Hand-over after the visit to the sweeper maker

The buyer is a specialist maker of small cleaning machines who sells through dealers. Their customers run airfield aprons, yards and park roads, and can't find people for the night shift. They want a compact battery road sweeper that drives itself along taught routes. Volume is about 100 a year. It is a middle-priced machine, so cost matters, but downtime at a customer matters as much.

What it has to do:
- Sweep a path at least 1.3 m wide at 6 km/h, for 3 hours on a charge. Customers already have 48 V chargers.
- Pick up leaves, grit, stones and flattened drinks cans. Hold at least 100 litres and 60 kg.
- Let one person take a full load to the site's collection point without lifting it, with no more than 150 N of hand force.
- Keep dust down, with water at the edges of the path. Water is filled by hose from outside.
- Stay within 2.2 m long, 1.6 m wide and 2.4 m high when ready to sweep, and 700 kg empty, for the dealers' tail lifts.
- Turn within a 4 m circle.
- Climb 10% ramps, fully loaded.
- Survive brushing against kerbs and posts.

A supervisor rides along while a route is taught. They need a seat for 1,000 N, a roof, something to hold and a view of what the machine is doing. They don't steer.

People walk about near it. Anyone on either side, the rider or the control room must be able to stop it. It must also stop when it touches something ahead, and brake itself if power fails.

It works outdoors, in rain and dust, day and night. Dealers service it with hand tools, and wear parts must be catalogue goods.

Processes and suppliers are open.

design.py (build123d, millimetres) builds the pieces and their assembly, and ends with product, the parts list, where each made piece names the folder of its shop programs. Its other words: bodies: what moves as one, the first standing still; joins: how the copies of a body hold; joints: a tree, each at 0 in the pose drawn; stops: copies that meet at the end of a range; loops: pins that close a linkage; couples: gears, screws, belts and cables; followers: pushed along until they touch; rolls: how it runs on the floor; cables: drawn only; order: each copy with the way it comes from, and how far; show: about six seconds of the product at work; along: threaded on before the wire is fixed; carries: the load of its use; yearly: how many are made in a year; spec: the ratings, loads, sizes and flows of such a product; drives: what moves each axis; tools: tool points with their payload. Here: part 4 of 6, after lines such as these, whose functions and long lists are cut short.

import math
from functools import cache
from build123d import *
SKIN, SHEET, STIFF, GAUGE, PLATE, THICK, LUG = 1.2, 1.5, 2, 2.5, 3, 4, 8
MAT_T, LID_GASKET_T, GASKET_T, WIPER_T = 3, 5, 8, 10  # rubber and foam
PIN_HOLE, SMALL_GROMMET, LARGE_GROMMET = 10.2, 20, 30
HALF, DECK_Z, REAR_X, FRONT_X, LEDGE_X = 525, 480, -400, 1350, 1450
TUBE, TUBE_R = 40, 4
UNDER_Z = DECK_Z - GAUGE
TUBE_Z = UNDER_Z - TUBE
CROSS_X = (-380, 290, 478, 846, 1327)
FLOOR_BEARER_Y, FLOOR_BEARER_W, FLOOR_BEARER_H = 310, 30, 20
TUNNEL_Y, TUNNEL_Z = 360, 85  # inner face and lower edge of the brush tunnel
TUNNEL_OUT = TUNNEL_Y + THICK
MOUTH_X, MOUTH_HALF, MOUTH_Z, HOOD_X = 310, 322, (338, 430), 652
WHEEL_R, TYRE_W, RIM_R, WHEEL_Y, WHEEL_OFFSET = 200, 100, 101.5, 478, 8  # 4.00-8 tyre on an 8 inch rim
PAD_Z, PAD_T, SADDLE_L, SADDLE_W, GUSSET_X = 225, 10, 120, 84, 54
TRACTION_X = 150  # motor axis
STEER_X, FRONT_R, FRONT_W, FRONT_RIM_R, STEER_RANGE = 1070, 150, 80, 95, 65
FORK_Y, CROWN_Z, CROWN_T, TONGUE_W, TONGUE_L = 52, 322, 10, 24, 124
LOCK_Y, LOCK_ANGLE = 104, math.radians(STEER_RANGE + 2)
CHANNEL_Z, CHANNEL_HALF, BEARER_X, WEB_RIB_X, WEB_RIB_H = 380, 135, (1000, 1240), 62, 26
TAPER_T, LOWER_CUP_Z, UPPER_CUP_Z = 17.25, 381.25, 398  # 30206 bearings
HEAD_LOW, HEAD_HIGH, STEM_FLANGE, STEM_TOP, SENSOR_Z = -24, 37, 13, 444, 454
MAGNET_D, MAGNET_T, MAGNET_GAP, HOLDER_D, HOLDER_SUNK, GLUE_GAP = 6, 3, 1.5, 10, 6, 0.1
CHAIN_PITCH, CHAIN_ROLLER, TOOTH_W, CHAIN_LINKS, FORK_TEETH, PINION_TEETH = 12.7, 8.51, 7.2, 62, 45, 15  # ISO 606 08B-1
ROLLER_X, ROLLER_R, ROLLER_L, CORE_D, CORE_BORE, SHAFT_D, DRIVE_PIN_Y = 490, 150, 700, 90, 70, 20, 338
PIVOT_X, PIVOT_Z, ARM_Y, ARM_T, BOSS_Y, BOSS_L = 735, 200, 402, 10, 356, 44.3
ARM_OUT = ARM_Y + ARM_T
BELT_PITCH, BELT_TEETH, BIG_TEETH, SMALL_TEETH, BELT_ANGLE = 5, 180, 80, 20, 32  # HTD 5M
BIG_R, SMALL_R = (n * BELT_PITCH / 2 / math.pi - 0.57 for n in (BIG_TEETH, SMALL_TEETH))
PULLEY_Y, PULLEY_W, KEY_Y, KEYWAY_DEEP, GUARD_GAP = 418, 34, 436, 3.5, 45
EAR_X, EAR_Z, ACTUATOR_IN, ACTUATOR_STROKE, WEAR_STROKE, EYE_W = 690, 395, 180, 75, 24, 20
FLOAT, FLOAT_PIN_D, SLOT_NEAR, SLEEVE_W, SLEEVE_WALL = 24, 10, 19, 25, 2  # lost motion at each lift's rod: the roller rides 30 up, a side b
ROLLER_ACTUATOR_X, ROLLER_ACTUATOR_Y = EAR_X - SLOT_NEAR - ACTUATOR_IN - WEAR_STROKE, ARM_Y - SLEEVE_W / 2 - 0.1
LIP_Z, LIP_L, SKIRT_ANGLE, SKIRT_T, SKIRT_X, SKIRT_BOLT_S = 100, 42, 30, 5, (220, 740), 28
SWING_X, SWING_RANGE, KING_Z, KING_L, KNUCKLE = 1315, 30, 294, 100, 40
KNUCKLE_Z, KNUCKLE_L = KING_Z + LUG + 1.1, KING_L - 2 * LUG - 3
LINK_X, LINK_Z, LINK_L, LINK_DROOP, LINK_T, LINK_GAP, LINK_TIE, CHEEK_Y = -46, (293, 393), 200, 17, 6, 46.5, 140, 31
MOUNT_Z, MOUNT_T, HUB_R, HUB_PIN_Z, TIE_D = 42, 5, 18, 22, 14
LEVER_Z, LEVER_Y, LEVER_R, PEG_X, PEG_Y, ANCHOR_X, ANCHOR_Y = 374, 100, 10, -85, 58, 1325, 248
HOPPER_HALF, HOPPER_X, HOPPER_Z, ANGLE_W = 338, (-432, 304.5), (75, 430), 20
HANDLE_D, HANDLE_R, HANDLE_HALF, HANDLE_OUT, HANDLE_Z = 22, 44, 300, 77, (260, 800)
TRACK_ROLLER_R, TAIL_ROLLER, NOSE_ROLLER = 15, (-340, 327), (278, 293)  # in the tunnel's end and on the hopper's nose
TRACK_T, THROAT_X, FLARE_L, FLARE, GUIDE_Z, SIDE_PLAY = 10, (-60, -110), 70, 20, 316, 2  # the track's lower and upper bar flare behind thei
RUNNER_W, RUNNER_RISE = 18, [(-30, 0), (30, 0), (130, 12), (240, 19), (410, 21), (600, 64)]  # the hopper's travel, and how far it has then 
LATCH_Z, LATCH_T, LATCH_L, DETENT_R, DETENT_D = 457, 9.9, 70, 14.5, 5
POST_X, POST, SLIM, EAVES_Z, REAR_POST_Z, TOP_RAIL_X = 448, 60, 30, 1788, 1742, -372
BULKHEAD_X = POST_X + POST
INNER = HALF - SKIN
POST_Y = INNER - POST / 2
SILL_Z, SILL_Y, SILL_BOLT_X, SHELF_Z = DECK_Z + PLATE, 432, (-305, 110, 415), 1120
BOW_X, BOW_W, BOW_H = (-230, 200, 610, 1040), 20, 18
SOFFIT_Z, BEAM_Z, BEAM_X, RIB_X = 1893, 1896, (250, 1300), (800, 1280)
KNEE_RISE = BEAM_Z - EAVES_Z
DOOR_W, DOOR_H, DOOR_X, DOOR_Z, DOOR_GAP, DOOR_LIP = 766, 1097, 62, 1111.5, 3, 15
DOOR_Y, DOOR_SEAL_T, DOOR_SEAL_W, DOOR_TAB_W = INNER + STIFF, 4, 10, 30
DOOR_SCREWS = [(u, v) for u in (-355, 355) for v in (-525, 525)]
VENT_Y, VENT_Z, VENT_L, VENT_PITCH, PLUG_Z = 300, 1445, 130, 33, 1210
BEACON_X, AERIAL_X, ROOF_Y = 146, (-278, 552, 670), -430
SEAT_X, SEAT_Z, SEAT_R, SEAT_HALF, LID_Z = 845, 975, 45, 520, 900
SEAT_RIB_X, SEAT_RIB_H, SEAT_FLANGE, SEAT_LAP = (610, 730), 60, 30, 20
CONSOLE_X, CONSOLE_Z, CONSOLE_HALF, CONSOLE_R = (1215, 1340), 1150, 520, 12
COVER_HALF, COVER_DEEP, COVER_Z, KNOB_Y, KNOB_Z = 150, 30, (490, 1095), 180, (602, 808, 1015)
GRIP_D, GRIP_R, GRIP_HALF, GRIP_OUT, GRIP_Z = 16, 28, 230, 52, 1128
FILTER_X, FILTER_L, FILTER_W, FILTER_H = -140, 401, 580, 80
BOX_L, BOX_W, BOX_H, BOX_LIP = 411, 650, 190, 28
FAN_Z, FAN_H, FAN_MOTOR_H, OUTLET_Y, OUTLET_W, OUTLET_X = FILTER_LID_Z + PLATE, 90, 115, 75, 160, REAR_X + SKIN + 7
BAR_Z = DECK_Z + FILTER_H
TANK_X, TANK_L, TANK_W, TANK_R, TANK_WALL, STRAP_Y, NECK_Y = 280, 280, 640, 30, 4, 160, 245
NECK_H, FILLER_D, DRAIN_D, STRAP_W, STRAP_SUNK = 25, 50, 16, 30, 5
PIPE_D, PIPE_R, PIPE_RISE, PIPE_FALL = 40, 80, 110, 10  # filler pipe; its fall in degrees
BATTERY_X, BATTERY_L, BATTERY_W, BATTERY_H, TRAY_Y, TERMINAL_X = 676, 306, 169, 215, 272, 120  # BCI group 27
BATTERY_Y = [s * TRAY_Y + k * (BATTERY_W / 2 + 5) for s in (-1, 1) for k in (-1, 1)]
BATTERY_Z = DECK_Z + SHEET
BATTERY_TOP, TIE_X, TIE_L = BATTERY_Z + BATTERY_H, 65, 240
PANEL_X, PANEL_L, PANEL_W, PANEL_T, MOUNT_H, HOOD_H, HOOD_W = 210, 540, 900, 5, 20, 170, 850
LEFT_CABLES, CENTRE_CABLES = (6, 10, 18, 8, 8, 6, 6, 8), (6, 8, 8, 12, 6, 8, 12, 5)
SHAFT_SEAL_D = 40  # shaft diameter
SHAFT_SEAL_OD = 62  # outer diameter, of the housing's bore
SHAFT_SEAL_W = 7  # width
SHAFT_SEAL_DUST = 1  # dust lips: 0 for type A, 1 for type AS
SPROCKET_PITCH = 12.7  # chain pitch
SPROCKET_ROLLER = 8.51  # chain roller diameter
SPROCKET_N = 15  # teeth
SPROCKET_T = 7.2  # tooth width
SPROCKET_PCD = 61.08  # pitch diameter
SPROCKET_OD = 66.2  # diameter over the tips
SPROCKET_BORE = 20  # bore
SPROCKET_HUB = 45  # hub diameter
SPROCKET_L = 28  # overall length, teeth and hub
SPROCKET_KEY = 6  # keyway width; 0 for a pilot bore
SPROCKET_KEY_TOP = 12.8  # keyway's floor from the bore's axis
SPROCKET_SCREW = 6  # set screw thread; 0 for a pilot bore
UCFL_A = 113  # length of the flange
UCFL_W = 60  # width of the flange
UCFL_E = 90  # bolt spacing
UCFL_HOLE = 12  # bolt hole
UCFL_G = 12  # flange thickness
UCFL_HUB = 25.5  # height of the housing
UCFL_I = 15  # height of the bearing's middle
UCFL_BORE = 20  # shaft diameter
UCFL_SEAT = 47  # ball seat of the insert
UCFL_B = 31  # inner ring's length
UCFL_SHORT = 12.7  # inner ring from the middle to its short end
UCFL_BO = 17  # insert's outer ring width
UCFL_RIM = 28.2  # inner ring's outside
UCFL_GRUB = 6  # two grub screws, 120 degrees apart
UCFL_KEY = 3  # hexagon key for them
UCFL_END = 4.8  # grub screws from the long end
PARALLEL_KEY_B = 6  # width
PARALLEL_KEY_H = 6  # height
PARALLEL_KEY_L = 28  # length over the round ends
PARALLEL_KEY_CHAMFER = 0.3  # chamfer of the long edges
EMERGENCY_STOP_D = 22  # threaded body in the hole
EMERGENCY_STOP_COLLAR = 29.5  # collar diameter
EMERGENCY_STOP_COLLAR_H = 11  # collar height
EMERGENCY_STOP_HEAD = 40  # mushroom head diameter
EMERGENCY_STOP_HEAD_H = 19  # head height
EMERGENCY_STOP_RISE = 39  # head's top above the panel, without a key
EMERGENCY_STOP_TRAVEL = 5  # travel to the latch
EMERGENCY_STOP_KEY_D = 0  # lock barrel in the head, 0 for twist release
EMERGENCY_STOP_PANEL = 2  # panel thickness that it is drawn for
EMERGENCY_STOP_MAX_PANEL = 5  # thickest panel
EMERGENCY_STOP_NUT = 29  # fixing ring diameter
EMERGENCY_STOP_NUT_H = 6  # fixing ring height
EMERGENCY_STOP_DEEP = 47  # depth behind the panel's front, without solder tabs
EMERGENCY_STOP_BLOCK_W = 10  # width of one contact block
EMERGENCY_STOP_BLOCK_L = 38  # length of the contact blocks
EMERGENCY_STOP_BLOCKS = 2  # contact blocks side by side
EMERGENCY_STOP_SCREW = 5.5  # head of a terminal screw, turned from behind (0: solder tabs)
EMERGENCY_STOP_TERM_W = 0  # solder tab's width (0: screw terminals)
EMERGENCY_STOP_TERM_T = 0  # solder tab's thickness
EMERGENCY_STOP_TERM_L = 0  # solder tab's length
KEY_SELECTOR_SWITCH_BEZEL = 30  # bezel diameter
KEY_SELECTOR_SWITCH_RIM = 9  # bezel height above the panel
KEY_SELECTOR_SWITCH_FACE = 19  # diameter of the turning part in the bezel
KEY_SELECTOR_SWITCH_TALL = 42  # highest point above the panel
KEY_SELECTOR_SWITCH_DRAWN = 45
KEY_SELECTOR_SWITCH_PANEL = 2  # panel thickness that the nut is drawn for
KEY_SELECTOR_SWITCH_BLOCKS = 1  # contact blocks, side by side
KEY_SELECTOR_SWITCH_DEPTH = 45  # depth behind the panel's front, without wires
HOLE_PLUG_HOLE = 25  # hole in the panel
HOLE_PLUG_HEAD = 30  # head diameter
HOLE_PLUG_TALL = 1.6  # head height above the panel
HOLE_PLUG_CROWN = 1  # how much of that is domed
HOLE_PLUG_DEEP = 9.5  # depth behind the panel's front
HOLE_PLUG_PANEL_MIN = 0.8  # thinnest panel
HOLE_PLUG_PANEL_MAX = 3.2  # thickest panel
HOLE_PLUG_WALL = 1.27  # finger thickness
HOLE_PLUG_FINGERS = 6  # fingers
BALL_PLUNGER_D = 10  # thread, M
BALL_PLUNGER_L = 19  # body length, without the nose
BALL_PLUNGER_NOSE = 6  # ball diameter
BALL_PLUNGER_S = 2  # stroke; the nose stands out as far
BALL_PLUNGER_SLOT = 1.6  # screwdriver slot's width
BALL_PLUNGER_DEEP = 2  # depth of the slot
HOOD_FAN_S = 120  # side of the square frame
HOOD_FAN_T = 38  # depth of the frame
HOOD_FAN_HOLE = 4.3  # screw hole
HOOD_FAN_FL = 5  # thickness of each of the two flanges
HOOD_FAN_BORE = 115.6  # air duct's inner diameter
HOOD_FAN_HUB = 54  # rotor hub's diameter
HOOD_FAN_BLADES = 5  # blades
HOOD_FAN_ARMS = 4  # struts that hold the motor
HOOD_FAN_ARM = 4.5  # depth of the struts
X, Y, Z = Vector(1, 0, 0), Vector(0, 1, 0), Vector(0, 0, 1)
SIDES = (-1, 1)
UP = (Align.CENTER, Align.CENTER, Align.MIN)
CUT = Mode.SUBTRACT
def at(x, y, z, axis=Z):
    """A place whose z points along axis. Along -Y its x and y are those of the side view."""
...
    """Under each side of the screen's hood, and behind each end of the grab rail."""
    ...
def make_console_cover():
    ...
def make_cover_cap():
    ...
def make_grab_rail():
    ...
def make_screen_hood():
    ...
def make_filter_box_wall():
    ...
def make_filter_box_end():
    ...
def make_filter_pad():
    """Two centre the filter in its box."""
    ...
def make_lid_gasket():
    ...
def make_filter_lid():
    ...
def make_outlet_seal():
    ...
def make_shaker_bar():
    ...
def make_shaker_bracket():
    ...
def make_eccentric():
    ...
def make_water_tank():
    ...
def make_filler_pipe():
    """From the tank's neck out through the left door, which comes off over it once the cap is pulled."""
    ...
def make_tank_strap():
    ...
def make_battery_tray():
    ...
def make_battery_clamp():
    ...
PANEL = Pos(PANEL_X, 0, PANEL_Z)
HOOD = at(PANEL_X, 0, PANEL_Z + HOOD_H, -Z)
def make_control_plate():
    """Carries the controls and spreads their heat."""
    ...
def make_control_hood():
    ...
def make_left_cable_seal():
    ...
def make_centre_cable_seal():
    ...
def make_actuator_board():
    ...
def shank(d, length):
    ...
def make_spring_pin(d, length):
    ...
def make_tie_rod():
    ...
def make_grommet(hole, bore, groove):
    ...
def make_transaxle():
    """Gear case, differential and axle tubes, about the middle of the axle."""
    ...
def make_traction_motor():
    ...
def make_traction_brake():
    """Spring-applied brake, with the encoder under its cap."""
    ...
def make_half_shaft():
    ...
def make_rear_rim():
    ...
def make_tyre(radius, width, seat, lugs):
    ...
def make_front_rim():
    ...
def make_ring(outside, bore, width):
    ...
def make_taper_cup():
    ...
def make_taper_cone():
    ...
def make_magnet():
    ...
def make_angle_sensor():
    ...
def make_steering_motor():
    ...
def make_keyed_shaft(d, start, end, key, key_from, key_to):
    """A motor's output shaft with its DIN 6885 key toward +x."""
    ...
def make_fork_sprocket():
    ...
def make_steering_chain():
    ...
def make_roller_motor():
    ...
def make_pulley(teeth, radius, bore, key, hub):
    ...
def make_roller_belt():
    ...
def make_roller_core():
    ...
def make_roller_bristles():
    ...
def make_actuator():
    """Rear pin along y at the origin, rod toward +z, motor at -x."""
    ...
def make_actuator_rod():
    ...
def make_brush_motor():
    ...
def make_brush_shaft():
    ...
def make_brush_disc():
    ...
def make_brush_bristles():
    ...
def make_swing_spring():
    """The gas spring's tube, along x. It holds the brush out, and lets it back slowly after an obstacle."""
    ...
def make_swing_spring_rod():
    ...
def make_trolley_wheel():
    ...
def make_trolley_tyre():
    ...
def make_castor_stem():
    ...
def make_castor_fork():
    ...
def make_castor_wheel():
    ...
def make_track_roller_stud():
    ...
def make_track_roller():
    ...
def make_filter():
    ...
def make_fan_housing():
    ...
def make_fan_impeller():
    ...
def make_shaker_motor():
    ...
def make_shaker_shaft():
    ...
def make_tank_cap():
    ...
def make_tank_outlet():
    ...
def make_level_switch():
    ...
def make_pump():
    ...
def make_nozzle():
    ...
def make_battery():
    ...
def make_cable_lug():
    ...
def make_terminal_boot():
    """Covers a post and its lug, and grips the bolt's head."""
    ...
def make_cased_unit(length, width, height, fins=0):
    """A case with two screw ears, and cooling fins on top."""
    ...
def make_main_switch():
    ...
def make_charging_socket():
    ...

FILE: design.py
def make_contact_edge():
    with BuildPart() as edge:
        with BuildSketch(Plane.XZ):
            add(outline([(0, -24), (18, -24, 9), (18, -1, 9), (0, -1)]))
        extrude(amount=HALF, both=True)
    return edge.part


def make_door_seal():
    """Stuck round a door's edge, and pared away over the tabs."""
    with BuildPart() as seal:
        block(about(DOOR_W + 2 * DOOR_SEAL_T), about(DOOR_H + 2 * DOOR_SEAL_T), (0, DOOR_SEAL_W), 8 + DOOR_SEAL_T)
        block(about(DOOR_W), about(DOOR_H), (0, DOOR_SEAL_W), 8, CUT)
        for u, v in DOOR_SCREWS:
            block(about(DOOR_TAB_W, u), about(80, v), (STIFF, DOOR_SEAL_W), mode=CUT)
    return seal.part


def make_rubber_mount():
    with BuildPart() as mount:
        turned(shank(6, 12) + [(12.5, 0), (12.5, MOUNT_H), (3, MOUNT_H), (3, MOUNT_H - 6), (0, MOUNT_H - 6)])
    return mount.part


# ---------------------------------------------------------------- bought: catalogue units

def make_shaft_seal_seal():
    r, h, w = SHAFT_SEAL_D / 2, (SHAFT_SEAL_OD - SHAFT_SEAL_D) / 2, SHAFT_SEAL_W  # h is the room between shaft and housing
    ring = [(0.93, 0), (1, 0.1), (1, 0.9), (0.93, 1), (0.76, 1), (0.72, 0.95), (0.72, 0.28)]
    # the lip touches the shaft at 0.72 of the width: steep (45 deg) on the oil side, shallow (25 deg) on the air side
    lip = [(0.3, 0.28), (0.25, 0.42), (0.3, 0.56), (0.3, 0.76), (0.36, 0.8), (0.36, 0.88), (0.3, 0.95), (0.23, 0.95), (0, 0.72), (0.205, 0.28), (0.22, 0)]
    with BuildPart() as seal:
        with BuildSketch(Plane.XZ):
            with BuildLine():
                Polyline(*[(r + a * h, b * w) for a, b in ring], *[(r + a * w, b * w) for a, b in lip], close=True)
            make_face()
            with Locations((r + 0.34 * w, 0.66 * w)):
                Circle(0.07 * w)  # the garter spring, in its groove, a little to the air side of the edge
            if SHAFT_SEAL_DUST:
                with BuildLine():
                    Polyline(*[(r + a * w, b * w) for a, b in [(0.25, 0.02), (0.25, 0.2), (0, 0.1), (0, 0.04)]], close=True)
                make_face()
        revolve(axis=Axis.Z)
    return seal.part


def make_sprocket_sprocket():
    seat, flank = 0.505 * SPROCKET_ROLLER, 0.12 * SPROCKET_ROLLER * (SPROCKET_N + 2)  # radii of a roller's seat and of the tooth's flank
    t = math.radians(70 - 45 / SPROCKET_N)  # half the angle that the seat spans
    side = 0.13 * SPROCKET_PITCH  # the teeth narrow to the tips by this on each face
    root = SPROCKET_OD / 2 - 0.5 * SPROCKET_PITCH
    p = SPROCKET_PCD / 2
    end = (p - seat * math.cos(t), seat * math.sin(t))  # where seat and flank meet
    mid, (fx, fy) = p - seat, (p - (seat + flank) * math.cos(t), (seat + flank) * math.sin(t))  # seat's floor; flank's centre
    far = math.hypot(fx, fy)
    r = min(SPROCKET_OD / 2 + 0.3, far + 0.98 * flank)
    turn = math.atan2(fy, fx) - math.acos((far ** 2 + r ** 2 - flank ** 2) / (2 * far * r))
    tip = (r * math.cos(turn), r * math.sin(turn))  # where the flank leaves the tips' circle
    a = (math.atan2(end[1] - fy, end[0] - fx) + math.atan2(tip[1] - fy, tip[0] - fx)) / 2
    on = (fx + flank * math.cos(a), fy + flank * math.sin(a))
    with BuildPart() as sprocket:
        with BuildSketch(Plane.XZ):
            with BuildLine():  # half the section
                Polyline((0, -SPROCKET_T / 2), (root, -SPROCKET_T / 2), (SPROCKET_OD / 2, side - SPROCKET_T / 2), (SPROCKET_OD / 2, SPROCKET_T / 2 - side), (root, SPROCKET_T / 2), (SPROCKET_HUB / 2, SPROCKET_T / 2), (SPROCKET_HUB / 2, SPROCKET_L - SPROCKET_T / 2), (0, SPROCKET_L - SPROCKET_T / 2), close=True)
            make_face()
        revolve(axis=Axis.Z)
        with BuildSketch(mode=Mode.PRIVATE) as gap:
            with BuildLine():  # between two teeth
                ThreePointArc(end, (mid, 0), (end[0], -end[1]))
                ThreePointArc((end[0], -end[1]), (on[0], -on[1]), (tip[0], -tip[1]))
                Polyline((tip[0], -tip[1]), (r + 1, -tip[1]), (r + 1, tip[1]), tip)
                ThreePointArc(tip, on, end)
            make_face()
        with BuildSketch(Plane.XY.offset(-SPROCKET_T / 2)):
            with PolarLocations(0, SPROCKET_N):
                add(gap.sketch)
        extrude(amount=SPROCKET_T, mode=Mode.SUBTRACT)
        Cylinder(SPROCKET_BORE / 2, 3 * SPROCKET_L, mode=Mode.SUBTRACT)
        if SPROCKET_KEY:
            with Locations((SPROCKET_KEY_TOP / 2, 0, 0)):
                Box(SPROCKET_KEY_TOP, SPROCKET_KEY, 3 * SPROCKET_L, mode=Mode.SUBTRACT)
            with Locations(Location((SPROCKET_HUB / 4, 0, SPROCKET_L / 2), (0, 90, 0)), Location((0, SPROCKET_HUB / 4, SPROCKET_L / 2), (90, 0, 0))):
                Cylinder(SPROCKET_SCREW / 2, SPROCKET_HUB / 2 + 1, mode=Mode.SUBTRACT)  # set screws, one on the key
    return sprocket.part


def make_ucfl_housing():
    with BuildPart() as housing:
        with BuildSketch():
            Circle(UCFL_W / 2)
            with Locations((-UCFL_E / 2, 0), (UCFL_E / 2, 0)):
                Circle((UCFL_A - UCFL_E) / 2)
            make_hull()
        extrude(amount=UCFL_G)
        fillet(housing.edges().group_by(Axis.Z)[-1], 1.5)
        with Locations((0, 0, UCFL_G)):
            Cone(UCFL_W / 2 - 2, 0.46 * UCFL_W, UCFL_HUB - UCFL_G, align=(Align.CENTER, Align.CENTER, Align.MIN))
        with Locations(Pos(0, 0, (UCFL_G + UCFL_HUB) / 2 + 1) * Rot(0, 0, -50) * Rot(0, 90, 0)):  # the grease nipple
            Cylinder(3.5, UCFL_W / 2 + 4, align=(Align.CENTER, Align.CENTER, Align.MIN))
            Cylinder(2.2, UCFL_W / 2 + 8, align=(Align.CENTER, Align.CENTER, Align.MIN))
        with Locations((0, 0, UCFL_I)):
            Sphere(UCFL_SEAT / 2 + 0.05, mode=Mode.SUBTRACT)  # the insert swivels in this seat
        with Locations((0, 0, UCFL_I / 2)):
            Box(UCFL_SEAT + 0.1, UCFL_BO + 0.6, UCFL_I, mode=Mode.SUBTRACT)  # the insert goes in here, turned on edge
        Cylinder(0.43 * UCFL_W, 0.7 * UCFL_G, mode=Mode.SUBTRACT)  # the back is hollow
        with Locations((-UCFL_E / 2, 0), (UCFL_E / 2, 0)):
            Cylinder(UCFL_HOLE / 2, 3 * UCFL_G, mode=Mode.SUBTRACT)
    return housing.part


def make_ucfl_outer_ring():
    with BuildPart() as ring:
        Sphere(UCFL_SEAT / 2)
        Cylinder(UCFL_SEAT, UCFL_BO, mode=Mode.INTERSECT)
        Cylinder(UCFL_RIM / 2 + 0.05, UCFL_BO, mode=Mode.SUBTRACT)
        with Locations((0, 0, -UCFL_BO / 2), (0, 0, UCFL_BO / 2)):
            Cylinder(0.2 * UCFL_RIM + 0.3 * UCFL_SEAT, 2.4, mode=Mode.SUBTRACT)  # the seals lie a little deep
    return Pos(0, 0, UCFL_I) * ring.part


def make_ucfl_inner_ring():
    with BuildPart() as ring:
        Cylinder(UCFL_RIM / 2, UCFL_B, align=(Align.CENTER, Align.CENTER, Align.MIN))
        chamfer(ring.edges().filter_by(GeomType.CIRCLE), 0.6)
        Cylinder(UCFL_BORE / 2, 3 * UCFL_B, mode=Mode.SUBTRACT)
        for turn in (-100, 20):
            side = Pos(0, 0, UCFL_B - UCFL_END) * Rot(0, 0, turn) * Pos(UCFL_RIM / 2, 0, 0) * Rot(0, 90, 0)
            with Locations(side):
                Cylinder(UCFL_GRUB / 2, 1.6, mode=Mode.SUBTRACT)  # a grub screw, just under the surface
            with BuildSketch(Plane(side)):
                RegularPolygon(UCFL_KEY / math.sqrt(3), 6)
            extrude(amount=-3, mode=Mode.SUBTRACT)
    return Pos(0, 0, UCFL_I - UCFL_SHORT) * ring.part


def make_parallel_key_key():
    with BuildPart() as key:
        with BuildSketch():
            SlotOverall(PARALLEL_KEY_L, PARALLEL_KEY_B)
        extrude(amount=PARALLEL_KEY_H)
        chamfer(key.faces().sort_by(Axis.Z)[0].edges() + key.faces().sort_by(Axis.Z)[-1].edges(), PARALLEL_KEY_CHAMFER)
    return key.part


def make_emergency_stop_body():
    with BuildPart() as body:
        Cylinder(EMERGENCY_STOP_COLLAR / 2, EMERGENCY_STOP_COLLAR_H, align=(Align.CENTER, Align.CENTER, Align.MIN))
        fillet(body.edges().group_by(Axis.Z)[-1], 1.2)
        Cylinder(EMERGENCY_STOP_D / 2, EMERGENCY_STOP_MAX_PANEL + EMERGENCY_STOP_NUT_H + 2, rotation=(180, 0, 0), align=(Align.CENTER, Align.CENTER, Align.MIN))
        with Locations((0, 0, EMERGENCY_STOP_COLLAR_H)):
            Cylinder(0.41 * EMERGENCY_STOP_D + 0.15, 2 * EMERGENCY_STOP_TRAVEL + 2, mode=Mode.SUBTRACT)  # the head's stem slides here
    return body.part


def make_emergency_stop_head():
    with BuildPart() as head:
        with Locations((0, 0, EMERGENCY_STOP_RISE - EMERGENCY_STOP_HEAD_H / 2)):
            Cylinder(EMERGENCY_STOP_HEAD / 2, EMERGENCY_STOP_HEAD_H)
        fillet(head.edges().group_by(Axis.Z)[-1], 0.5 * EMERGENCY_STOP_HEAD_H)
        fillet(head.edges().group_by(Axis.Z)[0], 1.5)
        with Locations((0, 0, EMERGENCY_STOP_COLLAR_H - 0.8)):
            Cylinder(0.41 * EMERGENCY_STOP_D, EMERGENCY_STOP_RISE - EMERGENCY_STOP_COLLAR_H - 2, align=(Align.CENTER, Align.CENTER, Align.MIN))
        if EMERGENCY_STOP_KEY_D:
            with Locations((0, 0, EMERGENCY_STOP_RISE - 1)):
                Cylinder(EMERGENCY_STOP_KEY_D / 2, 5, align=(Align.CENTER, Align.CENTER, Align.MIN))
            with Locations((0, 0, EMERGENCY_STOP_RISE + 4)):
                Box(2, 0.55 * EMERGENCY_STOP_KEY_D, 6, mode=Mode.SUBTRACT)  # keyway
        else:
            with BuildSketch(Plane.XY.offset(EMERGENCY_STOP_RISE)):  # arrows that show the way to turn
                for a in (0, 120, 240):
                    SlotArc(CenterArc((0, 0), 0.19 * EMERGENCY_STOP_HEAD, a, 60), 0.035 * EMERGENCY_STOP_HEAD)
                    with Locations(Location((0.19 * EMERGENCY_STOP_HEAD * math.cos(math.radians(a)), 0.19 * EMERGENCY_STOP_HEAD * math.sin(math.radians(a)), 0), (0, 0, a + 30))):
                        RegularPolygon(0.07 * EMERGENCY_STOP_HEAD, 3)
            extrude(amount=-0.7, mode=Mode.SUBTRACT)
    return head.part


def make_emergency_stop_nut():
    with BuildPart() as nut:
        with Locations((0, 0, -EMERGENCY_STOP_PANEL - EMERGENCY_STOP_NUT_H / 2)):
            Cylinder(EMERGENCY_STOP_NUT / 2, EMERGENCY_STOP_NUT_H)
            with PolarLocations(EMERGENCY_STOP_NUT / 2, 12):
                Cylinder(0.05 * EMERGENCY_STOP_NUT, EMERGENCY_STOP_NUT_H, mode=Mode.SUBTRACT)
            Cylinder(EMERGENCY_STOP_D / 2, EMERGENCY_STOP_NUT_H, mode=Mode.SUBTRACT)
    return nut.part


def make_emergency_stop_contacts():
    top = -EMERGENCY_STOP_MAX_PANEL - EMERGENCY_STOP_NUT_H - 2
    with BuildPart() as contacts:
        with Locations((0, 0, top - 3)):
            Box(EMERGENCY_STOP_COLLAR, EMERGENCY_STOP_COLLAR, 6)  # coupling on the body's end
        fillet(contacts.edges().filter_by(Axis.Z), 2)
        with Locations((0, 0, (top - 6 - EMERGENCY_STOP_DEEP) / 2)):
            with GridLocations(EMERGENCY_STOP_BLOCK_W, 0, EMERGENCY_STOP_BLOCKS, 1):
                Box(EMERGENCY_STOP_BLOCK_W - 0.3, EMERGENCY_STOP_BLOCK_L, EMERGENCY_STOP_DEEP + top - 6)
        if EMERGENCY_STOP_SCREW:
            with GridLocations(EMERGENCY_STOP_BLOCK_W, EMERGENCY_STOP_BLOCK_L, EMERGENCY_STOP_BLOCKS, 2):
                with Locations((0, 0, 8 - EMERGENCY_STOP_DEEP)):
                    Box(4.5, 12, 4.5, mode=Mode.SUBTRACT)  # the wire goes in at the block's end
            with GridLocations(EMERGENCY_STOP_BLOCK_W, EMERGENCY_STOP_BLOCK_L - 10, EMERGENCY_STOP_BLOCKS, 2):
                with Locations((0, 0, -EMERGENCY_STOP_DEEP)):
                    Cylinder(EMERGENCY_STOP_SCREW / 2 + 0.5, 6, mode=Mode.SUBTRACT)
                with Locations((0, 0, 2.2 - EMERGENCY_STOP_DEEP)):
                    Cylinder(EMERGENCY_STOP_SCREW / 2, 2.4)  # terminal screw, sunk
                with Locations((0, 0, 1 - EMERGENCY_STOP_DEEP)):
                    Box(EMERGENCY_STOP_SCREW, 1, 1.6, mode=Mode.SUBTRACT)
        else:
            with Locations((0, 0, -EMERGENCY_STOP_DEEP - EMERGENCY_STOP_TERM_L / 2)):
                with GridLocations(EMERGENCY_STOP_BLOCK_W, EMERGENCY_STOP_BLOCK_L - 1.6 * EMERGENCY_STOP_TERM_W, EMERGENCY_STOP_BLOCKS, 2):
                    Box(EMERGENCY_STOP_TERM_W, EMERGENCY_STOP_TERM_T, EMERGENCY_STOP_TERM_L)
    return contacts.part


def make_key_selector_switch_head():
    with BuildPart() as head:
        with Locations((0, 0, KEY_SELECTOR_SWITCH_RIM / 2)):
            Cylinder(KEY_SELECTOR_SWITCH_BEZEL / 2, KEY_SELECTOR_SWITCH_RIM)
        chamfer(head.edges().group_by(Axis.Z)[-1], 1.5)
        with Locations((0, 0, -8)):
            Cylinder(11, 16)  # M22 barrel through the panel
        with Locations((0, 11.5, -0.4 * KEY_SELECTOR_SWITCH_PANEL)):
            Box(3, 2.4, 0.8 * KEY_SELECTOR_SWITCH_PANEL)  # lug that sits in the hole's notch
        with Locations((0, 0, KEY_SELECTOR_SWITCH_RIM / 2 + 1)):
            Cylinder(KEY_SELECTOR_SWITCH_FACE / 2 + 0.15, KEY_SELECTOR_SWITCH_RIM - 2, mode=Mode.SUBTRACT)  # pocket for the turning part
        with Locations((0, 0, -9)):
            Cylinder(8, 14, mode=Mode.SUBTRACT)
        with Locations((0, 0, -14)):
            Box(3.1, 24, 4, mode=Mode.SUBTRACT)  # keyway for the contact carrier
    return head.part


def make_key_selector_switch_nut():
    with BuildPart() as nut:
        with Locations((0, 0, -KEY_SELECTOR_SWITCH_PANEL - 2.5)):
            Cylinder(14.3, 5)
            Cylinder(11, 5, mode=Mode.SUBTRACT)
            with PolarLocations(14.6, 12):
                Cylinder(1.2, 5, mode=Mode.SUBTRACT)  # grips for the ring spanner
    return nut.part


def make_key_selector_switch_lock():
    with BuildPart() as lock:
        with Locations((0, 0, KEY_SELECTOR_SWITCH_RIM / 2 + 1.75)):
            Cylinder(KEY_SELECTOR_SWITCH_FACE / 2, KEY_SELECTOR_SWITCH_RIM - 0.5)
        chamfer(lock.edges().group_by(Axis.Z)[-1], 0.6)
        with Locations((0, 0, (KEY_SELECTOR_SWITCH_RIM + KEY_SELECTOR_SWITCH_TALL) / 2 - 6)):
            Box(2, 8, KEY_SELECTOR_SWITCH_TALL - KEY_SELECTOR_SWITCH_RIM - 12)  # the key's blade
        with BuildSketch(Plane.YZ):
            with Locations((0, KEY_SELECTOR_SWITCH_TALL - 10)):
                RectangleRounded(24, 20, 7)
            with Locations((0, KEY_SELECTOR_SWITCH_TALL - 5)):
                Circle(2.5, mode=Mode.SUBTRACT)  # for a key ring
        extrude(amount=1, both=True)
    return lock.part.rotate(Axis.Z, KEY_SELECTOR_SWITCH_DRAWN)


def make_key_selector_switch_contacts():
    deep = KEY_SELECTOR_SWITCH_DEPTH - 20
    with BuildPart() as block:
        with Locations((0, 0, -16)):
            Box(30, 34, 8)  # carrier, clamped on the barrel
        with Locations((0, 0, -14)):
            Cylinder(11.05, 4, mode=Mode.SUBTRACT)
            Box(3, 24, 4)
        with Locations((0, 0, -20 - deep / 2)):
            with GridLocations(20, 1, KEY_SELECTOR_SWITCH_BLOCKS, 1):
                Box(9.8, 40, deep)
        with Locations((0, 0, -KEY_SELECTOR_SWITCH_DEPTH)):
            with GridLocations(20, 30, KEY_SELECTOR_SWITCH_BLOCKS, 2):
                Cylinder(3.3, 8, mode=Mode.SUBTRACT)
        with Locations((0, 0, -KEY_SELECTOR_SWITCH_DEPTH + 3)):
            with GridLocations(20, 30, KEY_SELECTOR_SWITCH_BLOCKS, 2):
                Cylinder(2.9, 2)  # terminal screws
                with Locations((0, 0, -1)):
                    Box(5, 0.8, 1.2, mode=Mode.SUBTRACT)
        with Locations((0, 0, -KEY_SELECTOR_SWITCH_DEPTH + 8)):
            with GridLocations(20, 40, KEY_SELECTOR_SWITCH_BLOCKS, 2):
                Box(5, 8, 4, mode=Mode.SUBTRACT)  # wire entries
    return block.part


def make_hole_plug_plug():
    ball = (HOLE_PLUG_HEAD ** 2 / 4 + HOLE_PLUG_CROWN ** 2) / (2 * HOLE_PLUG_CROWN)
    shank, barb = HOLE_PLUG_HOLE / 2 - 0.05, HOLE_PLUG_HOLE / 2 + 0.2 + HOLE_PLUG_HOLE * 0.01
    with BuildPart() as plug:
        with Locations((0, 0, HOLE_PLUG_TALL / 2)):
            Cylinder(HOLE_PLUG_HEAD / 2, HOLE_PLUG_TALL)
        with Locations((0, 0, HOLE_PLUG_TALL - ball)):
            Sphere(ball, mode=Mode.INTERSECT)  # the head's crown
        with Locations((0, 0, -HOLE_PLUG_DEEP / 2)):
            Cylinder(shank - 0.5, HOLE_PLUG_DEEP)
        with Locations((0, 0, -HOLE_PLUG_PANEL_MIN / 4)):
            Cylinder(shank, HOLE_PLUG_PANEL_MIN / 2)
        with Locations((0, 0, -(HOLE_PLUG_PANEL_MIN / 2 + HOLE_PLUG_PANEL_MAX + 0.6) / 2)):
            Cone(barb, shank, HOLE_PLUG_PANEL_MAX + 0.6 - HOLE_PLUG_PANEL_MIN / 2)  # long ramp: wedges behind thin and thick panels
        with Locations((0, 0, -(HOLE_PLUG_PANEL_MAX + 0.6 + HOLE_PLUG_DEEP) / 2)):
            Cone(shank - 0.5, barb, HOLE_PLUG_DEEP - HOLE_PLUG_PANEL_MAX - 0.6)
        with Locations((0, 0, -HOLE_PLUG_DEEP / 2)):
            Cylinder(shank - HOLE_PLUG_WALL, HOLE_PLUG_DEEP, mode=Mode.SUBTRACT)
        with Locations((0, 0, -HOLE_PLUG_DEEP / 2 - 0.4)):
            with PolarLocations(HOLE_PLUG_HOLE / 2, HOLE_PLUG_FINGERS):
                Box(HOLE_PLUG_HOLE * 0.5, 0.8 + HOLE_PLUG_HOLE * 0.06, HOLE_PLUG_DEEP - 0.8, mode=Mode.SUBTRACT)  # slots between the fingers
    return plug.part


def make_ball_plunger_body():
    r = BALL_PLUNGER_NOSE / 2
    lip = 0.12 * r
    mouth = math.sqrt(r * r - (r - BALL_PLUNGER_S - lip) ** 2) + 0.02
    with BuildPart() as body:
        rod(BALL_PLUNGER_D, -BALL_PLUNGER_L, 0)
        chamfer(body.edges().filter_by(GeomType.CIRCLE), 0.08 * BALL_PLUNGER_D)
        rod(2 * mouth, -lip, 0, mode=CUT)  # rolled in, keeps the ball
        rod(2 * r + 0.1, -lip - 0.6 * BALL_PLUNGER_L, -lip, mode=CUT)  # room for the spring
        block(about(2 * BALL_PLUNGER_D), about(BALL_PLUNGER_SLOT), (-BALL_PLUNGER_L, BALL_PLUNGER_DEEP - BALL_PLUNGER_L), mode=CUT)
    return body.part


def make_ball_plunger_ball():
    with BuildPart() as ball:
        with Locations((0, 0, BALL_PLUNGER_S - BALL_PLUNGER_NOSE / 2)):
            Sphere(BALL_PLUNGER_NOSE / 2)
    return ball.part

def make_hood_fan_frame():
    """Air leaves through the struts, toward -z."""
    with BuildPart() as frame:
        for z in (0, HOOD_FAN_T - HOOD_FAN_FL):
            block(about(HOOD_FAN_S), about(HOOD_FAN_S), (z, z + HOOD_FAN_FL), 6)
        rod(HOOD_FAN_S - 0.4, 0, HOOD_FAN_T)
        rod(HOOD_FAN_BORE, 0, HOOD_FAN_T, mode=CUT)
        rod(HOOD_FAN_HUB, 0, HOOD_FAN_ARM)  # the motor's base
        with PolarLocations(HOOD_FAN_S / 4, HOOD_FAN_ARMS):
            Box(HOOD_FAN_BORE / 2, HOOD_FAN_ARM, HOOD_FAN_ARM, align=UP)
        rod(HOOD_FAN_HOLE, 0, HOOD_FAN_T, HOOD_FAN_SCREWS, mode=CUT)
    return frame.part


def make_hood_fan_rotor():
    low, high, tip = HOOD_FAN_ARM + 0.4, HOOD_FAN_T - 0.5, HOOD_FAN_BORE / 2 - 1.5
    with BuildPart() as vane:
        for radius, lean in ((HOOD_FAN_HUB / 2 - 5, 48), (tip + 2, 28)):
            chord = Y.rotate(Axis.X, lean)
            half = 0.45 * (high - low) / chord.Z
            with BuildSketch(Plane((radius, 0, (low + high) / 2), chord, X)):
                with BuildLine():
                    ThreePointArc((-half, 0), (0, 0.14 * half + 1.3), (half, 0))
                    ThreePointArc((half, 0), (0, 0.14 * half), (-half, 0))
                make_face()
        loft()
        rod(2 * tip, low, high, mode=Mode.INTERSECT)
    with BuildPart() as rotor:
        turned([(0, low), (HOOD_FAN_HUB / 2, low), (HOOD_FAN_HUB / 2, high, 2), (0, high)])
        with PolarLocations(0, HOOD_FAN_BLADES):
            add(vane.part)
    return rotor.part


def each(piece, spots):
    return [place * piece for place in spots]


if __name__ == "__main__":
    assembly = Compound(children=[
        *each(make_chassis_rail(), RAILS),  # Chassis rail
        *each(make_cross_tube(), [at(x, 0, TUBE_Z + TUBE / 2, Y) for x in CROSS_X]),  # Cross tube
        DATUM * make_deck(),  # Deck-1
        *each(make_side_plate(), pair(HALF - GAUGE, GAUGE)),  # Side plate
        DATUM * make_front_plate(),  # Front plate-1
        at((FRONT_X + LEDGE_X) / 2, 0, DECK_Z, -Z) * make_ledge(),  # Ledge-1
        TUNNELS[0] * make_right_tunnel_plate(),  # Right tunnel plate-1
        TUNNELS[1] * make_left_tunnel_plate(),  # Left tunnel plate-1
        DATUM * make_mouth_plate(),  # Mouth plate-1
        DATUM * make_roller_hood(),  # Roller hood-1
        *each(make_axle_saddle(), SADDLES),  # Axle saddle
        *each(make_axle_gusset(), [at(k * GUSSET_X, 0, 0, X * s) * Rot(0, 0, 90 - 90 * s) for s in SIDES for k in SIDES]),  # Axle gusset
        *each(make_hopper_track(), pair(TUNNEL_Y - TRACK_T, TRACK_T)),  # Hopper track
        *each(make_hopper_guide(), [at(0, s * TUNNEL_Y, GUIDE_Z, Z * -s) for s in SIDES]),  # Hopper guide
        DATUM * make_steering_channel(),  # Steering channel-1
        *each(make_channel_rib(), [HEAD * at(x, 0, 0, X) for x in (-WEB_RIB_X - LUG, WEB_RIB_X)]),  # Channel rib
        *each(make_steering_stop(), [HEAD * place for place in pair(LOCK_Y, LUG)]),  # Steering stop
        Pos(ANCHOR_X, 0, LEVER_Z) * make_spring_anchor(),  # Spring anchor-1
        *each(make_pivot_boss(), [at(PIVOT_X, s * BOSS_Y, PIVOT_Z, Y * s) for s in SIDES]),  # Pivot boss
        at(ROLLER_ACTUATOR_X, TUNNEL_OUT, EAR_Z, Y) * make_actuator_post(),  # Actuator post-1
        *each(make_kingpin_lug(), [swing * Pos(0, 0, z) for swing in SWINGS for z in (KING_Z, KING_Z + KING_L + 0.2 - LUG)]),  # Kingpin lug
        *each(make_swing_stop(), [swing * Pos((KNUCKLE + STOP_BAR) / 2, s * (KNUCKLE - STOP_BAR) / 2, KING_Z + LUG + STOP_BAR_L / 2) for s, swing in zip(SIDES, SWINGS)]),  # Swing stop
        *each(make_nozzle_tab(), NOZZLES),  # Nozzle tab
        DATUM * make_front_deck(),  # Front deck-1
        *each(make_floor_bearer(), [at(sum(CROSS_X[3:]) / 2, s * FLOOR_BEARER_Y, UNDER_Z - FLOOR_BEARER_H / 2, X) for s in SIDES]),  # Floor bearer
        *each(make_floor_tab(), behind(FIXINGS["floor"][1], GAUGE)),  # Floor tab
        DATUM * make_floor_plate(),  # Floor plate-1
        DATUM * make_floor_mat(),  # Floor mat-1
        Pos(LEDGE_X, 0, DECK_Z) * make_contact_edge(),  # Contact edge-1

        Pos(0, 0, WHEEL_R) * make_transaxle(),  # Transaxle-1
        at(TRACTION_X, 45, WHEEL_R, Y) * make_traction_motor(),  # Traction motor-1
        at(TRACTION_X, 260, WHEEL_R, Y) * make_traction_brake(),  # Traction brake-1
        *each(make_half_shaft(), WHEELS),  # Half shaft
        *each(make_rear_rim(), WHEELS),  # Rear rim
        *each(make_tyre(WHEEL_R, TYRE_W, RIM_R, 24), [wheel * Pos(0, 0, -WHEEL_OFFSET) for wheel in WHEELS]),  # Rear tyre

        Pos(STEER_X, 0, CROWN_Z) * make_fork_crown(),  # Fork crown-1
        *each(make_fork_leg(), [Pos(STEER_X, 0, FRONT_R) * place for place in pair(FORK_Y, LUG)]),  # Fork leg
        Pos(STEER_X, 0, CROWN_Z) * make_steering_stem(),  # Steering stem-1
        HEAD * make_steering_head(),  # Steering head-1
        *each(make_taper_cup(), TAPERS),  # Head bearing outer ring
        *each(make_taper_cone(), TAPERS),  # Head bearing inner ring
        HEAD * Pos(0, 0, HEAD_LOW + 0.5) * make_shaft_seal_seal(),  # Head seal-1
        TAPERS[1] * Pos(0, 0, TAPER_T) * make_head_cap(),  # Head cap-1
        Pos(STEER_X, 0, STEM_TOP) * make_magnet_holder(),  # Magnet holder-1
        Pos(STEER_X, 0, STEM_TOP + HOLDER_H - MAGNET_T) * make_magnet(),  # Sensor magnet-1
        HEAD * make_sensor_bracket(),  # Sensor bracket-1
        Pos(STEER_X, 0, SENSOR_Z) * make_angle_sensor(),  # Angle sensor-1
        SPROCKET * make_fork_sprocket(),  # Fork sprocket-1
        SERVO * make_steering_motor(),  # Steering motor-1
        PINION * make_keyed_shaft(20, -1, 88.5, 6, 1, 27),  # Steering motor shaft-1
        PINION * Pos(0, 0, TOOTH_W / 2) * make_sprocket_sprocket(),  # Steering sprocket-1
        SPROCKET * Pos(0, 0, TOOTH_W / 2) * make_steering_chain(),  # Steering chain-1
        FRONT_AXLE * make_front_axle(),  # Front axle-1
        *each(make_axle_spacer(), [at(STEER_X, s * FRONT_W / 2, FRONT_R, Y * s) for s in SIDES]),  # Axle spacer
        *each(make_ring(28.6, 20, 14), FRONT_BEARINGS),  # Wheel bearing inner ring
        *each(make_ring(47, 28.7, 14), FRONT_BEARINGS),  # Wheel bearing outer ring
        FRONT_AXLE * make_front_rim(),  # Front rim-1
        FRONT_AXLE * make_tyre(FRONT_R, FRONT_W, FRONT_RIM_R, 18),  # Front tyre-1

        at(PIVOT_X, 0, PIVOT_Z, Y) * make_pivot_shaft(),  # Pivot shaft-1
        ARMS[0] * make_idler_arm(),  # Idler arm-1
        ARMS[1] * make_drive_arm(),  # Drive arm-1
        *each(make_arm_clamp(), CLAMPS),  # Arm clamp
        *each(make_ucfl_housing(), ROLLER_BEARINGS),  # Roller bearing housing
        *each(make_ucfl_outer_ring(), ROLLER_BEARINGS),  # Roller bearing outer ring
        *each(make_ucfl_inner_ring(), ROLLER_BEARINGS),  # Roller bearing inner ring
        ROLLER * make_roller_shaft(),  # Roller shaft-1
        *each(make_roller_hub(), [at(ROLLER_X, s * ROLLER_L / 2, ROLLER_R, Y * s) for s in SIDES]),  # Roller hub
        Pos(ROLLER_X, DRIVE_PIN_Y, ROLLER_R - CORE_D / 2) * make_spring_pin(8, CORE_D),  # Drive pin-1
        ROLLER * make_roller_core(),  # Roller core-1
        ROLLER * make_roller_bristles(),  # Roller bristles-1
        Pos(ROLLER_X, KEY_Y, ROLLER_R + SHAFT_D / 2 - KEYWAY_DEEP) * Rot(0, 0, 90) * make_parallel_key_key(),  # Pulley key-1
        ROLLER * Pos(0, 0, -ROLLER_ENDS[0]) * make_pulley_spacer(),  # Pulley spacer-1
        KEYED[0] * make_pulley(BIG_TEETH, BIG_R, SHAFT_D + 0.02, 6, 45),  # Roller pulley-1
        KEYED[1] * make_pulley(SMALL_TEETH, SMALL_R, 14, 5, 30),  # Motor pulley-1
        BELT_LINE * Pos(0, 0, PULLEY_Y + 11) * make_roller_belt(),  # Roller belt-1
        ROLLER_MOTOR * make_roller_motor(),  # Roller motor-1
        KEYED[1] * make_keyed_shaft(14, ARM_Y - PULLEY_Y - 39.5, PULLEY_W, 5, 2, 32),  # Roller motor shaft-1
        BELT_LINE * at(0, 0, ARM_OUT + GUARD_GAP + SHEET, -Z) * make_belt_guard(),  # Belt guard-1
        *each(make_access_plate(), ACCESS_PLATES),  # Access plate
        *each(make_side_skirt(), [ACCESS_PLATES[0] * LIP * Pos(0, 0, SKIRT_T) * Rot(0, 180, 0), ACCESS_PLATES[1] * LIP]),  # Side skirt
        *each(make_skirt_strip(), [plate * LIP * Pos(0, 0, SKIRT_T) for plate in ACCESS_PLATES]),  # Skirt strip
        FLAPS[0] * make_flap(),  # Flap-1
        FLAPS[1] * make_front_flap(),  # Front flap-1
        *each(make_flap_strip(), FLAP_STRIPS),  # Flap strip

        *each(make_knuckle(), [swing * Pos(0, 0, KNUCKLE_Z) for swing in SWINGS]),  # Knuckle
        *each(make_swing_channel(), SWINGS),  # Swing channel
        *each(make_spring_lever(), [swing * at(0, 0, LEVER_Z + LINK_T / 2, Z * -s) for s, swing in zip(SIDES, SWINGS)]),  # Spring lever
        *each(make_swing_spring(), SPRINGS),  # Swing spring
        *each(make_swing_spring_rod(), [spring * Pos(SPRING_L, 0, 0) for spring in SPRINGS]),  # Swing spring rod
        *each(make_link_bar(), [link * Pos(0, s * (LINK_GAP + LINK_T) / 2) for link in LINKS for s in SIDES]),  # Link bar
        *each(make_link_tie(), [link * at(0, 0, LINK_TIE, Y) for link in LINKS]),  # Link tie
        *each(make_eye_spacer(), [Pos(pin) * at(0, s * (EYE_W / 2 + 0.1), 0, Y * s) for pin, _ in ACTUATOR_ENDS[:2] for s in SIDES]),  # Eye spacer
        *each(make_actuator(), ACTUATORS),  # Lift actuator
        *each(make_actuator_rod(), RODS),  # Lift actuator rod
        *each(make_float_sleeve(), SLEEVES),  # Float sleeve
        *each(make_spring_pin(FLOAT_PIN_D, 26), [eye * at(0, -13, 0, Y) for eye in RODS]),  # Float pin
        *each(make_carrier_plate(), BRUSHES),  # Carrier plate
        *each(make_carrier_cheek(), [brush * place for brush in BRUSHES for place in pair(CHEEK_Y, THICK)]),  # Carrier cheek
        *each(make_brush_motor(), [brush * Pos(0, 0, MOUNT_Z + MOUNT_T) for brush in BRUSHES]),  # Brush motor
        *each(make_brush_shaft(), BRUSHES),  # Brush motor shaft
        *each(make_brush_hub(), BRUSHES),  # Brush hub
        *each(make_spring_pin(5, 2 * HUB_R), [brush * at(0, -HUB_R, HUB_PIN_Z, Y) for brush in BRUSHES]),  # Hub pin
        *each(make_brush_disc(), BRUSHES),  # Brush disc
        *each(make_brush_bristles(), BRUSHES),  # Brush bristles

        DATUM * make_hopper_floor(),  # Hopper floor-1
        DATUM * make_hopper_back(),  # Hopper back-1
        *each(make_hopper_side(), pair(HOPPER_HALF - SHEET, SHEET)),  # Hopper side
        Pos(HOPPER_X[0], 0, HANDLE_Z[0]) * make_hopper_handle(),  # Hopper handle-1
        *each(make_handle_rib(), pair(HANDLE_HALF - LINK_T / 2, LINK_T)),  # Handle rib
        *each(make_hopper_angle(), RIMS + FLOOR_RIBS),  # Hopper angle
        *each(make_hopper_runner(), [Pos(TAIL_ROLLER[0], s * (HOPPER_HALF + RUNNER_W / 2), TAIL_ROLLER[1] + TRACK_ROLLER_R) for s in SIDES]),  # Hopper runner
        *each(make_trolley_boss(), TROLLEYS + TRACK_ROLLERS),  # Trolley boss
        *each(make_track_roller_stud(), TRACK_ROLLERS),  # Track roller stud
        *each(make_track_roller(), TRACK_ROLLERS),  # Track roller
        *each(make_castor_bracket(), CASTORS),  # Castor bracket
        *each(make_castor_stem(), CASTORS),  # Castor stem
        *each(make_castor_fork(), CASTORS),  # Castor fork
        *each(make_castor_wheel(), [castor * CASTOR_AXLE for castor in CASTORS]),  # Castor wheel
        *each(make_trolley_wheel(), [place * Pos(0, 0, 0.1) for place in TROLLEYS]),  # Trolley wheel
        *each(make_trolley_tyre(), [place * Pos(0, 0, 0.1) for place in TROLLEYS]),  # Trolley tyre
        at(REAR_X, 0, LATCH_Z, -X) * make_latch_boss(),  # Latch boss-1
        LATCH * Pos(0, 0, 0.1) * make_hopper_latch(),  # Hopper latch-1
        PLUNGER * make_ball_plunger_body(),  # Latch plunger-1
        PLUNGER * Pos(0, 0, -BALL_IN) * make_ball_plunger_ball(),  # Latch plunger ball-1
        at(MOUTH_X - GASKET_T, 0, 0, X) * make_mouth_gasket(),  # Mouth gasket-1
        Pos(CROSS_X[0], 0, TUBE_Z) * make_hopper_wiper(),  # Hopper wiper-1

        Pos(FILTER_X, 0, DECK_Z) * make_filter(),  # Filter-1
        *each(make_filter_box_wall(), [Pos(FILTER_X, 0, DECK_Z) * Rot(0, 0, a) * Pos(BOX_L / 2, 0) for a in (180, 0)]),  # Filter box wall
        *each(make_filter_box_end(), [Pos(FILTER_X, 0, DECK_Z) * Rot(0, 0, 90 * s) * Pos(BOX_W / 2, 0) for s in SIDES]),  # Filter box end
        *each(make_filter_pad(), [at(FILTER_X + s * (BOX_L / 2 - SHEET), 0, DECK_Z + FILTER_H / 2, X * -s) for s in SIDES]),  # Filter pad
        Pos(FILTER_X, 0, DECK_Z + BOX_H) * make_lid_gasket(),  # Lid gasket-1
        FAN * make_filter_lid(),  # Filter lid-1
        FAN * make_fan_housing(),  # Fan housing-1
        FAN * make_fan_impeller(),  # Fan impeller-1
        at(REAR_X + SKIN, OUTLET_Y, FAN_Z + FAN_H / 2, X) * make_outlet_seal(),  # Outlet seal-1
        Pos(FILTER_X, 0, BAR_Z) * make_shaker_bar(),  # Shaker bar-1
        SHAKER * make_shaker_bracket(),  # Shaker bracket-1
        SHAKER * make_shaker_motor(),  # Shaker motor-1
        SHAKER * make_shaker_shaft(),  # Shaker motor shaft-1
        SHAKER * Pos(0, 0, -17) * make_eccentric(),  # Eccentric-1
        Pos(TANK_X, 0, DECK_Z) * make_water_tank(),  # Water tank-1
        NECK * Pos(0, 0, -TANK_WALL / 2) * make_grommet(FILLER_D, PIPE_D - 0.04, TANK_WALL),  # Tank grommet-1
        NECK * make_filler_pipe(),  # Filler pipe-1
        DOOR_GROMMET * make_grommet(FILLER_D, PIPE_D + 2, STIFF),  # Door grommet-1
        FILLER * make_tank_cap(),  # Tank cap-1
        LEVEL_SWITCH * make_level_switch(),  # Level switch-1
        TANK_OUTLET * make_tank_outlet(),  # Tank outlet-1
        *each(make_tank_strap(), [Pos(TANK_X, s * STRAP_Y, DECK_Z) for s in SIDES]),  # Tank strap
        PUMP * make_pump(),  # Water pump-1
        *each(make_nozzle(), NOZZLES),  # Nozzle

        *each(make_sill(), SILLS),  # Sill
        *each(make_front_post(), [Pos(POST_X + POST / 2, s * POST_Y, (SILL_Z + EAVES_Z) / 2) for s in SIDES]),  # Front post
        *each(make_rear_post(), [Pos(REAR_X + SKIN + POST / 2, s * POST_Y, (SILL_Z + REAR_POST_Z) / 2) for s in SIDES]),  # Rear post
        *each(make_top_rail(), [at((TOP_RAIL_X + POST_X) / 2, s * (INNER - SLIM / 2), REAR_POST_Z + POST / 2, X) for s in SIDES]),  # Top rail
        at(POST_X + POST / 2, 0, EAVES_Z - SLIM / 2, Y) * make_header(),  # Header-1
        *each(make_knee(), [Pos(POST_X + (POST + KNEE_RISE) / 2, s * POST_Y, EAVES_Z + KNEE_RISE / 2) * Rot(0, 45, 0) for s in SIDES]),  # Knee
        *each(make_canopy_beam(), BEAMS),  # Canopy beam
        *each(make_canopy_rib(), [at(x, 0, BEAM_Z + TUBE / 2, Y) for x in RIB_X]),  # Canopy rib
        *each(make_side_wall(), pair(INNER, SKIN)),  # Side wall
        DATUM * make_rear_wall(),  # Rear wall-1
        DATUM * make_bulkhead(),  # Bulkhead-1
        *each(make_hole_plug_plug(), [at(BULKHEAD_X, s * VENT_Y, PLUG_Z, X) for s in SIDES]),  # Hole plug
        *each(make_vent_mat(), [at(BULKHEAD_X - SKIN, s * VENT_Y, VENT_Z, -X) for s in SIDES]),  # Vent mat
        SHELF * make_shelf(),  # Shelf-1
        at(PANEL_MOUNTS[0][0] - 30, 0, SHELF_Z - SKIN - SLIM / 2, Y) * make_shelf_bearer(),  # Shelf bearer-1
        *each(make_canopy_cheek(), pair(INNER, SKIN)),  # Canopy cheek
        DATUM * make_roof(),  # Roof-1
        *each(make_roof_bow(), [on_roof(x) * Pos(0, -ROOF_Y, -SKIN) for x in BOW_X]),  # Roof bow
        DATUM * make_canopy_liner(),  # Canopy liner-1
        *each(make_door_tab(), [door * Pos(u, v, STIFF) * Rot(0, 0, 180 * (v < 0)) for door in DOORS for u, v in DOOR_SCREWS]),  # Door tab
        DOORS[0] * make_right_door(),  # Right door-1
        DOORS[1] * make_left_door(),  # Left door-1
        DOORS[2] * make_rear_door(),  # Rear door-1
        *each(make_door_seal(), DOORS),  # Door seal
        *each(make_louvre_mat(), pair(INNER - WIPER_T, WIPER_T)),  # Louvre mat
        LOUVRES[0] * make_right_louvre(),  # Right louvre-1
        LOUVRES[1] * make_left_louvre(),  # Left louvre-1
        *each(make_tail_lamp_housing(), behind(TAILS, 0)),  # Tail lamp housing

        SEAT_SIDES[0] * make_right_seat_side(),  # Right seat side-1
        SEAT_SIDES[1] * make_left_seat_side(),  # Left seat side-1
        DATUM * make_seat_front(),  # Seat front-1
        DATUM * make_seat_lid(),  # Seat lid-1
        *each(make_seat_rib(), [at(x, 0, SEAT_Z - PLATE - SEAT_RIB_H / 2, Y) for x in SEAT_RIB_X]),  # Seat rib
        DATUM * make_console_shell(),  # Console shell-1
        DATUM * make_console_back(),  # Console back-1
        *each(make_console_foot(), FEET),  # Console foot
        *each(make_console_rib(), CONSOLE_RIBS),  # Console rib
        Pos(CONSOLE_X[0], 0) * make_console_cover(),  # Console cover-1
        Pos(CONSOLE_X[0], 0, COVER_Z[1] - SKIN) * make_cover_cap(),  # Cover cap-1
        Pos(CONSOLE_X[0], 0, GRIP_Z) * make_grab_rail(),  # Grab rail-1
        SCREEN * make_screen_hood(),  # Screen hood-1

        *each(make_battery_tray(), [Pos(BATTERY_X, s * TRAY_Y, DECK_Z) for s in SIDES]),  # Battery tray
        *each(make_battery(), [Pos(BATTERY_X, y, BATTERY_Z) for y in BATTERY_Y]),  # Battery
        *each(make_battery_clamp(), [Pos(BATTERY_X, s * TRAY_Y, BATTERY_TOP) for s in SIDES]),  # Battery clamp
        *each(make_tie_rod(), on(DATUM, TIE_RODS, BATTERY_TOP + 13)),  # Tie rod
        *each(make_cable_lug(), TERMINALS),  # Cable lug
        *each(make_terminal_boot(), TERMINALS),  # Terminal boot
        FUSES[0] * make_cased_unit(*FUSE_SIZE),  # Main fuse-1
        FUSES[1] * make_cased_unit(*FUSE_SIZE),  # Charging fuse-1
        MAIN_SWITCH * make_main_switch(),  # Main switch-1
        SOCKET * make_charging_socket(),  # Charging socket-1
        *each(make_rubber_mount(), on(DATUM, PANEL_MOUNTS, SHELF_Z)),  # Rubber mount
        PANEL * make_control_plate(),  # Control plate-1
        HOOD * make_control_hood(),  # Control hood-1
        HOOD_FAN * make_hood_fan_frame(),  # Hood fan frame-1
        HOOD_FAN * make_hood_fan_rotor(),  # Hood fan rotor-1
        BOARD * make_actuator_board(),  # Actuator board-1
        *each(make_cased_unit(*UNITS["traction"][0], 8), UNIT_PLACES["traction"]),  # Traction controller

        *each(make_cased_unit(*UNITS["driver"][0], 6), UNIT_PLACES["driver"]),  # Brushless driver
        *each(make_cased_unit(*UNITS["contactor"][0]), UNIT_PLACES["contactor"]),  # Contactor
        *each(make_cased_unit(*UNITS["24 V"][0], 7), UNIT_PLACES["24 V"]),  # Converter 24 V
        *each(make_cased_unit(*UNITS["control"][0], 6), UNIT_PLACES["control"]),  # Control converter
        *each(make_cased_unit(*UNITS["12 V"][0], 6), UNIT_PLACES["12 V"]),  # Converter 12 V
        *each(make_cased_unit(*UNITS["safety"][0]), UNIT_PLACES["safety"]),  # Safety relay
        *each(make_cased_unit(*UNITS["computer"][0], 10), UNIT_PLACES["computer"]),  # Computer
        *each(make_cased_unit(*UNITS["receiver"][0]), UNIT_PLACES["receiver"]),  # Position receiver
        *each(make_cased_unit(*UNITS["router"][0]), UNIT_PLACES["router"]),  # Radio router
        *each(make_cased_unit(*JUNCTION_SIZE), JUNCTIONS),  # Junction box
        *each(make_left_cable_seal(), SEALS[0:6:2]),  # Left cable seal
        *each(make_centre_cable_seal(), SEALS[1::2] + SEALS[6:]),  # Centre cable seal
        *each(make_grommet(SMALL_GROMMET, 8, GAUGE), GROMMETS),  # Small grommet
        *each(make_grommet(SMALL_GROMMET, 12, SKIN), PANEL_GROMMETS),  # Panel grommet
        *each(make_grommet(LARGE_GROMMET, max(LEFT_CABLES), THICK), AXLE_GROMMETS),  # Large grommet
        *each(make_emergency_stop_body(), STOPS),  # Stop button
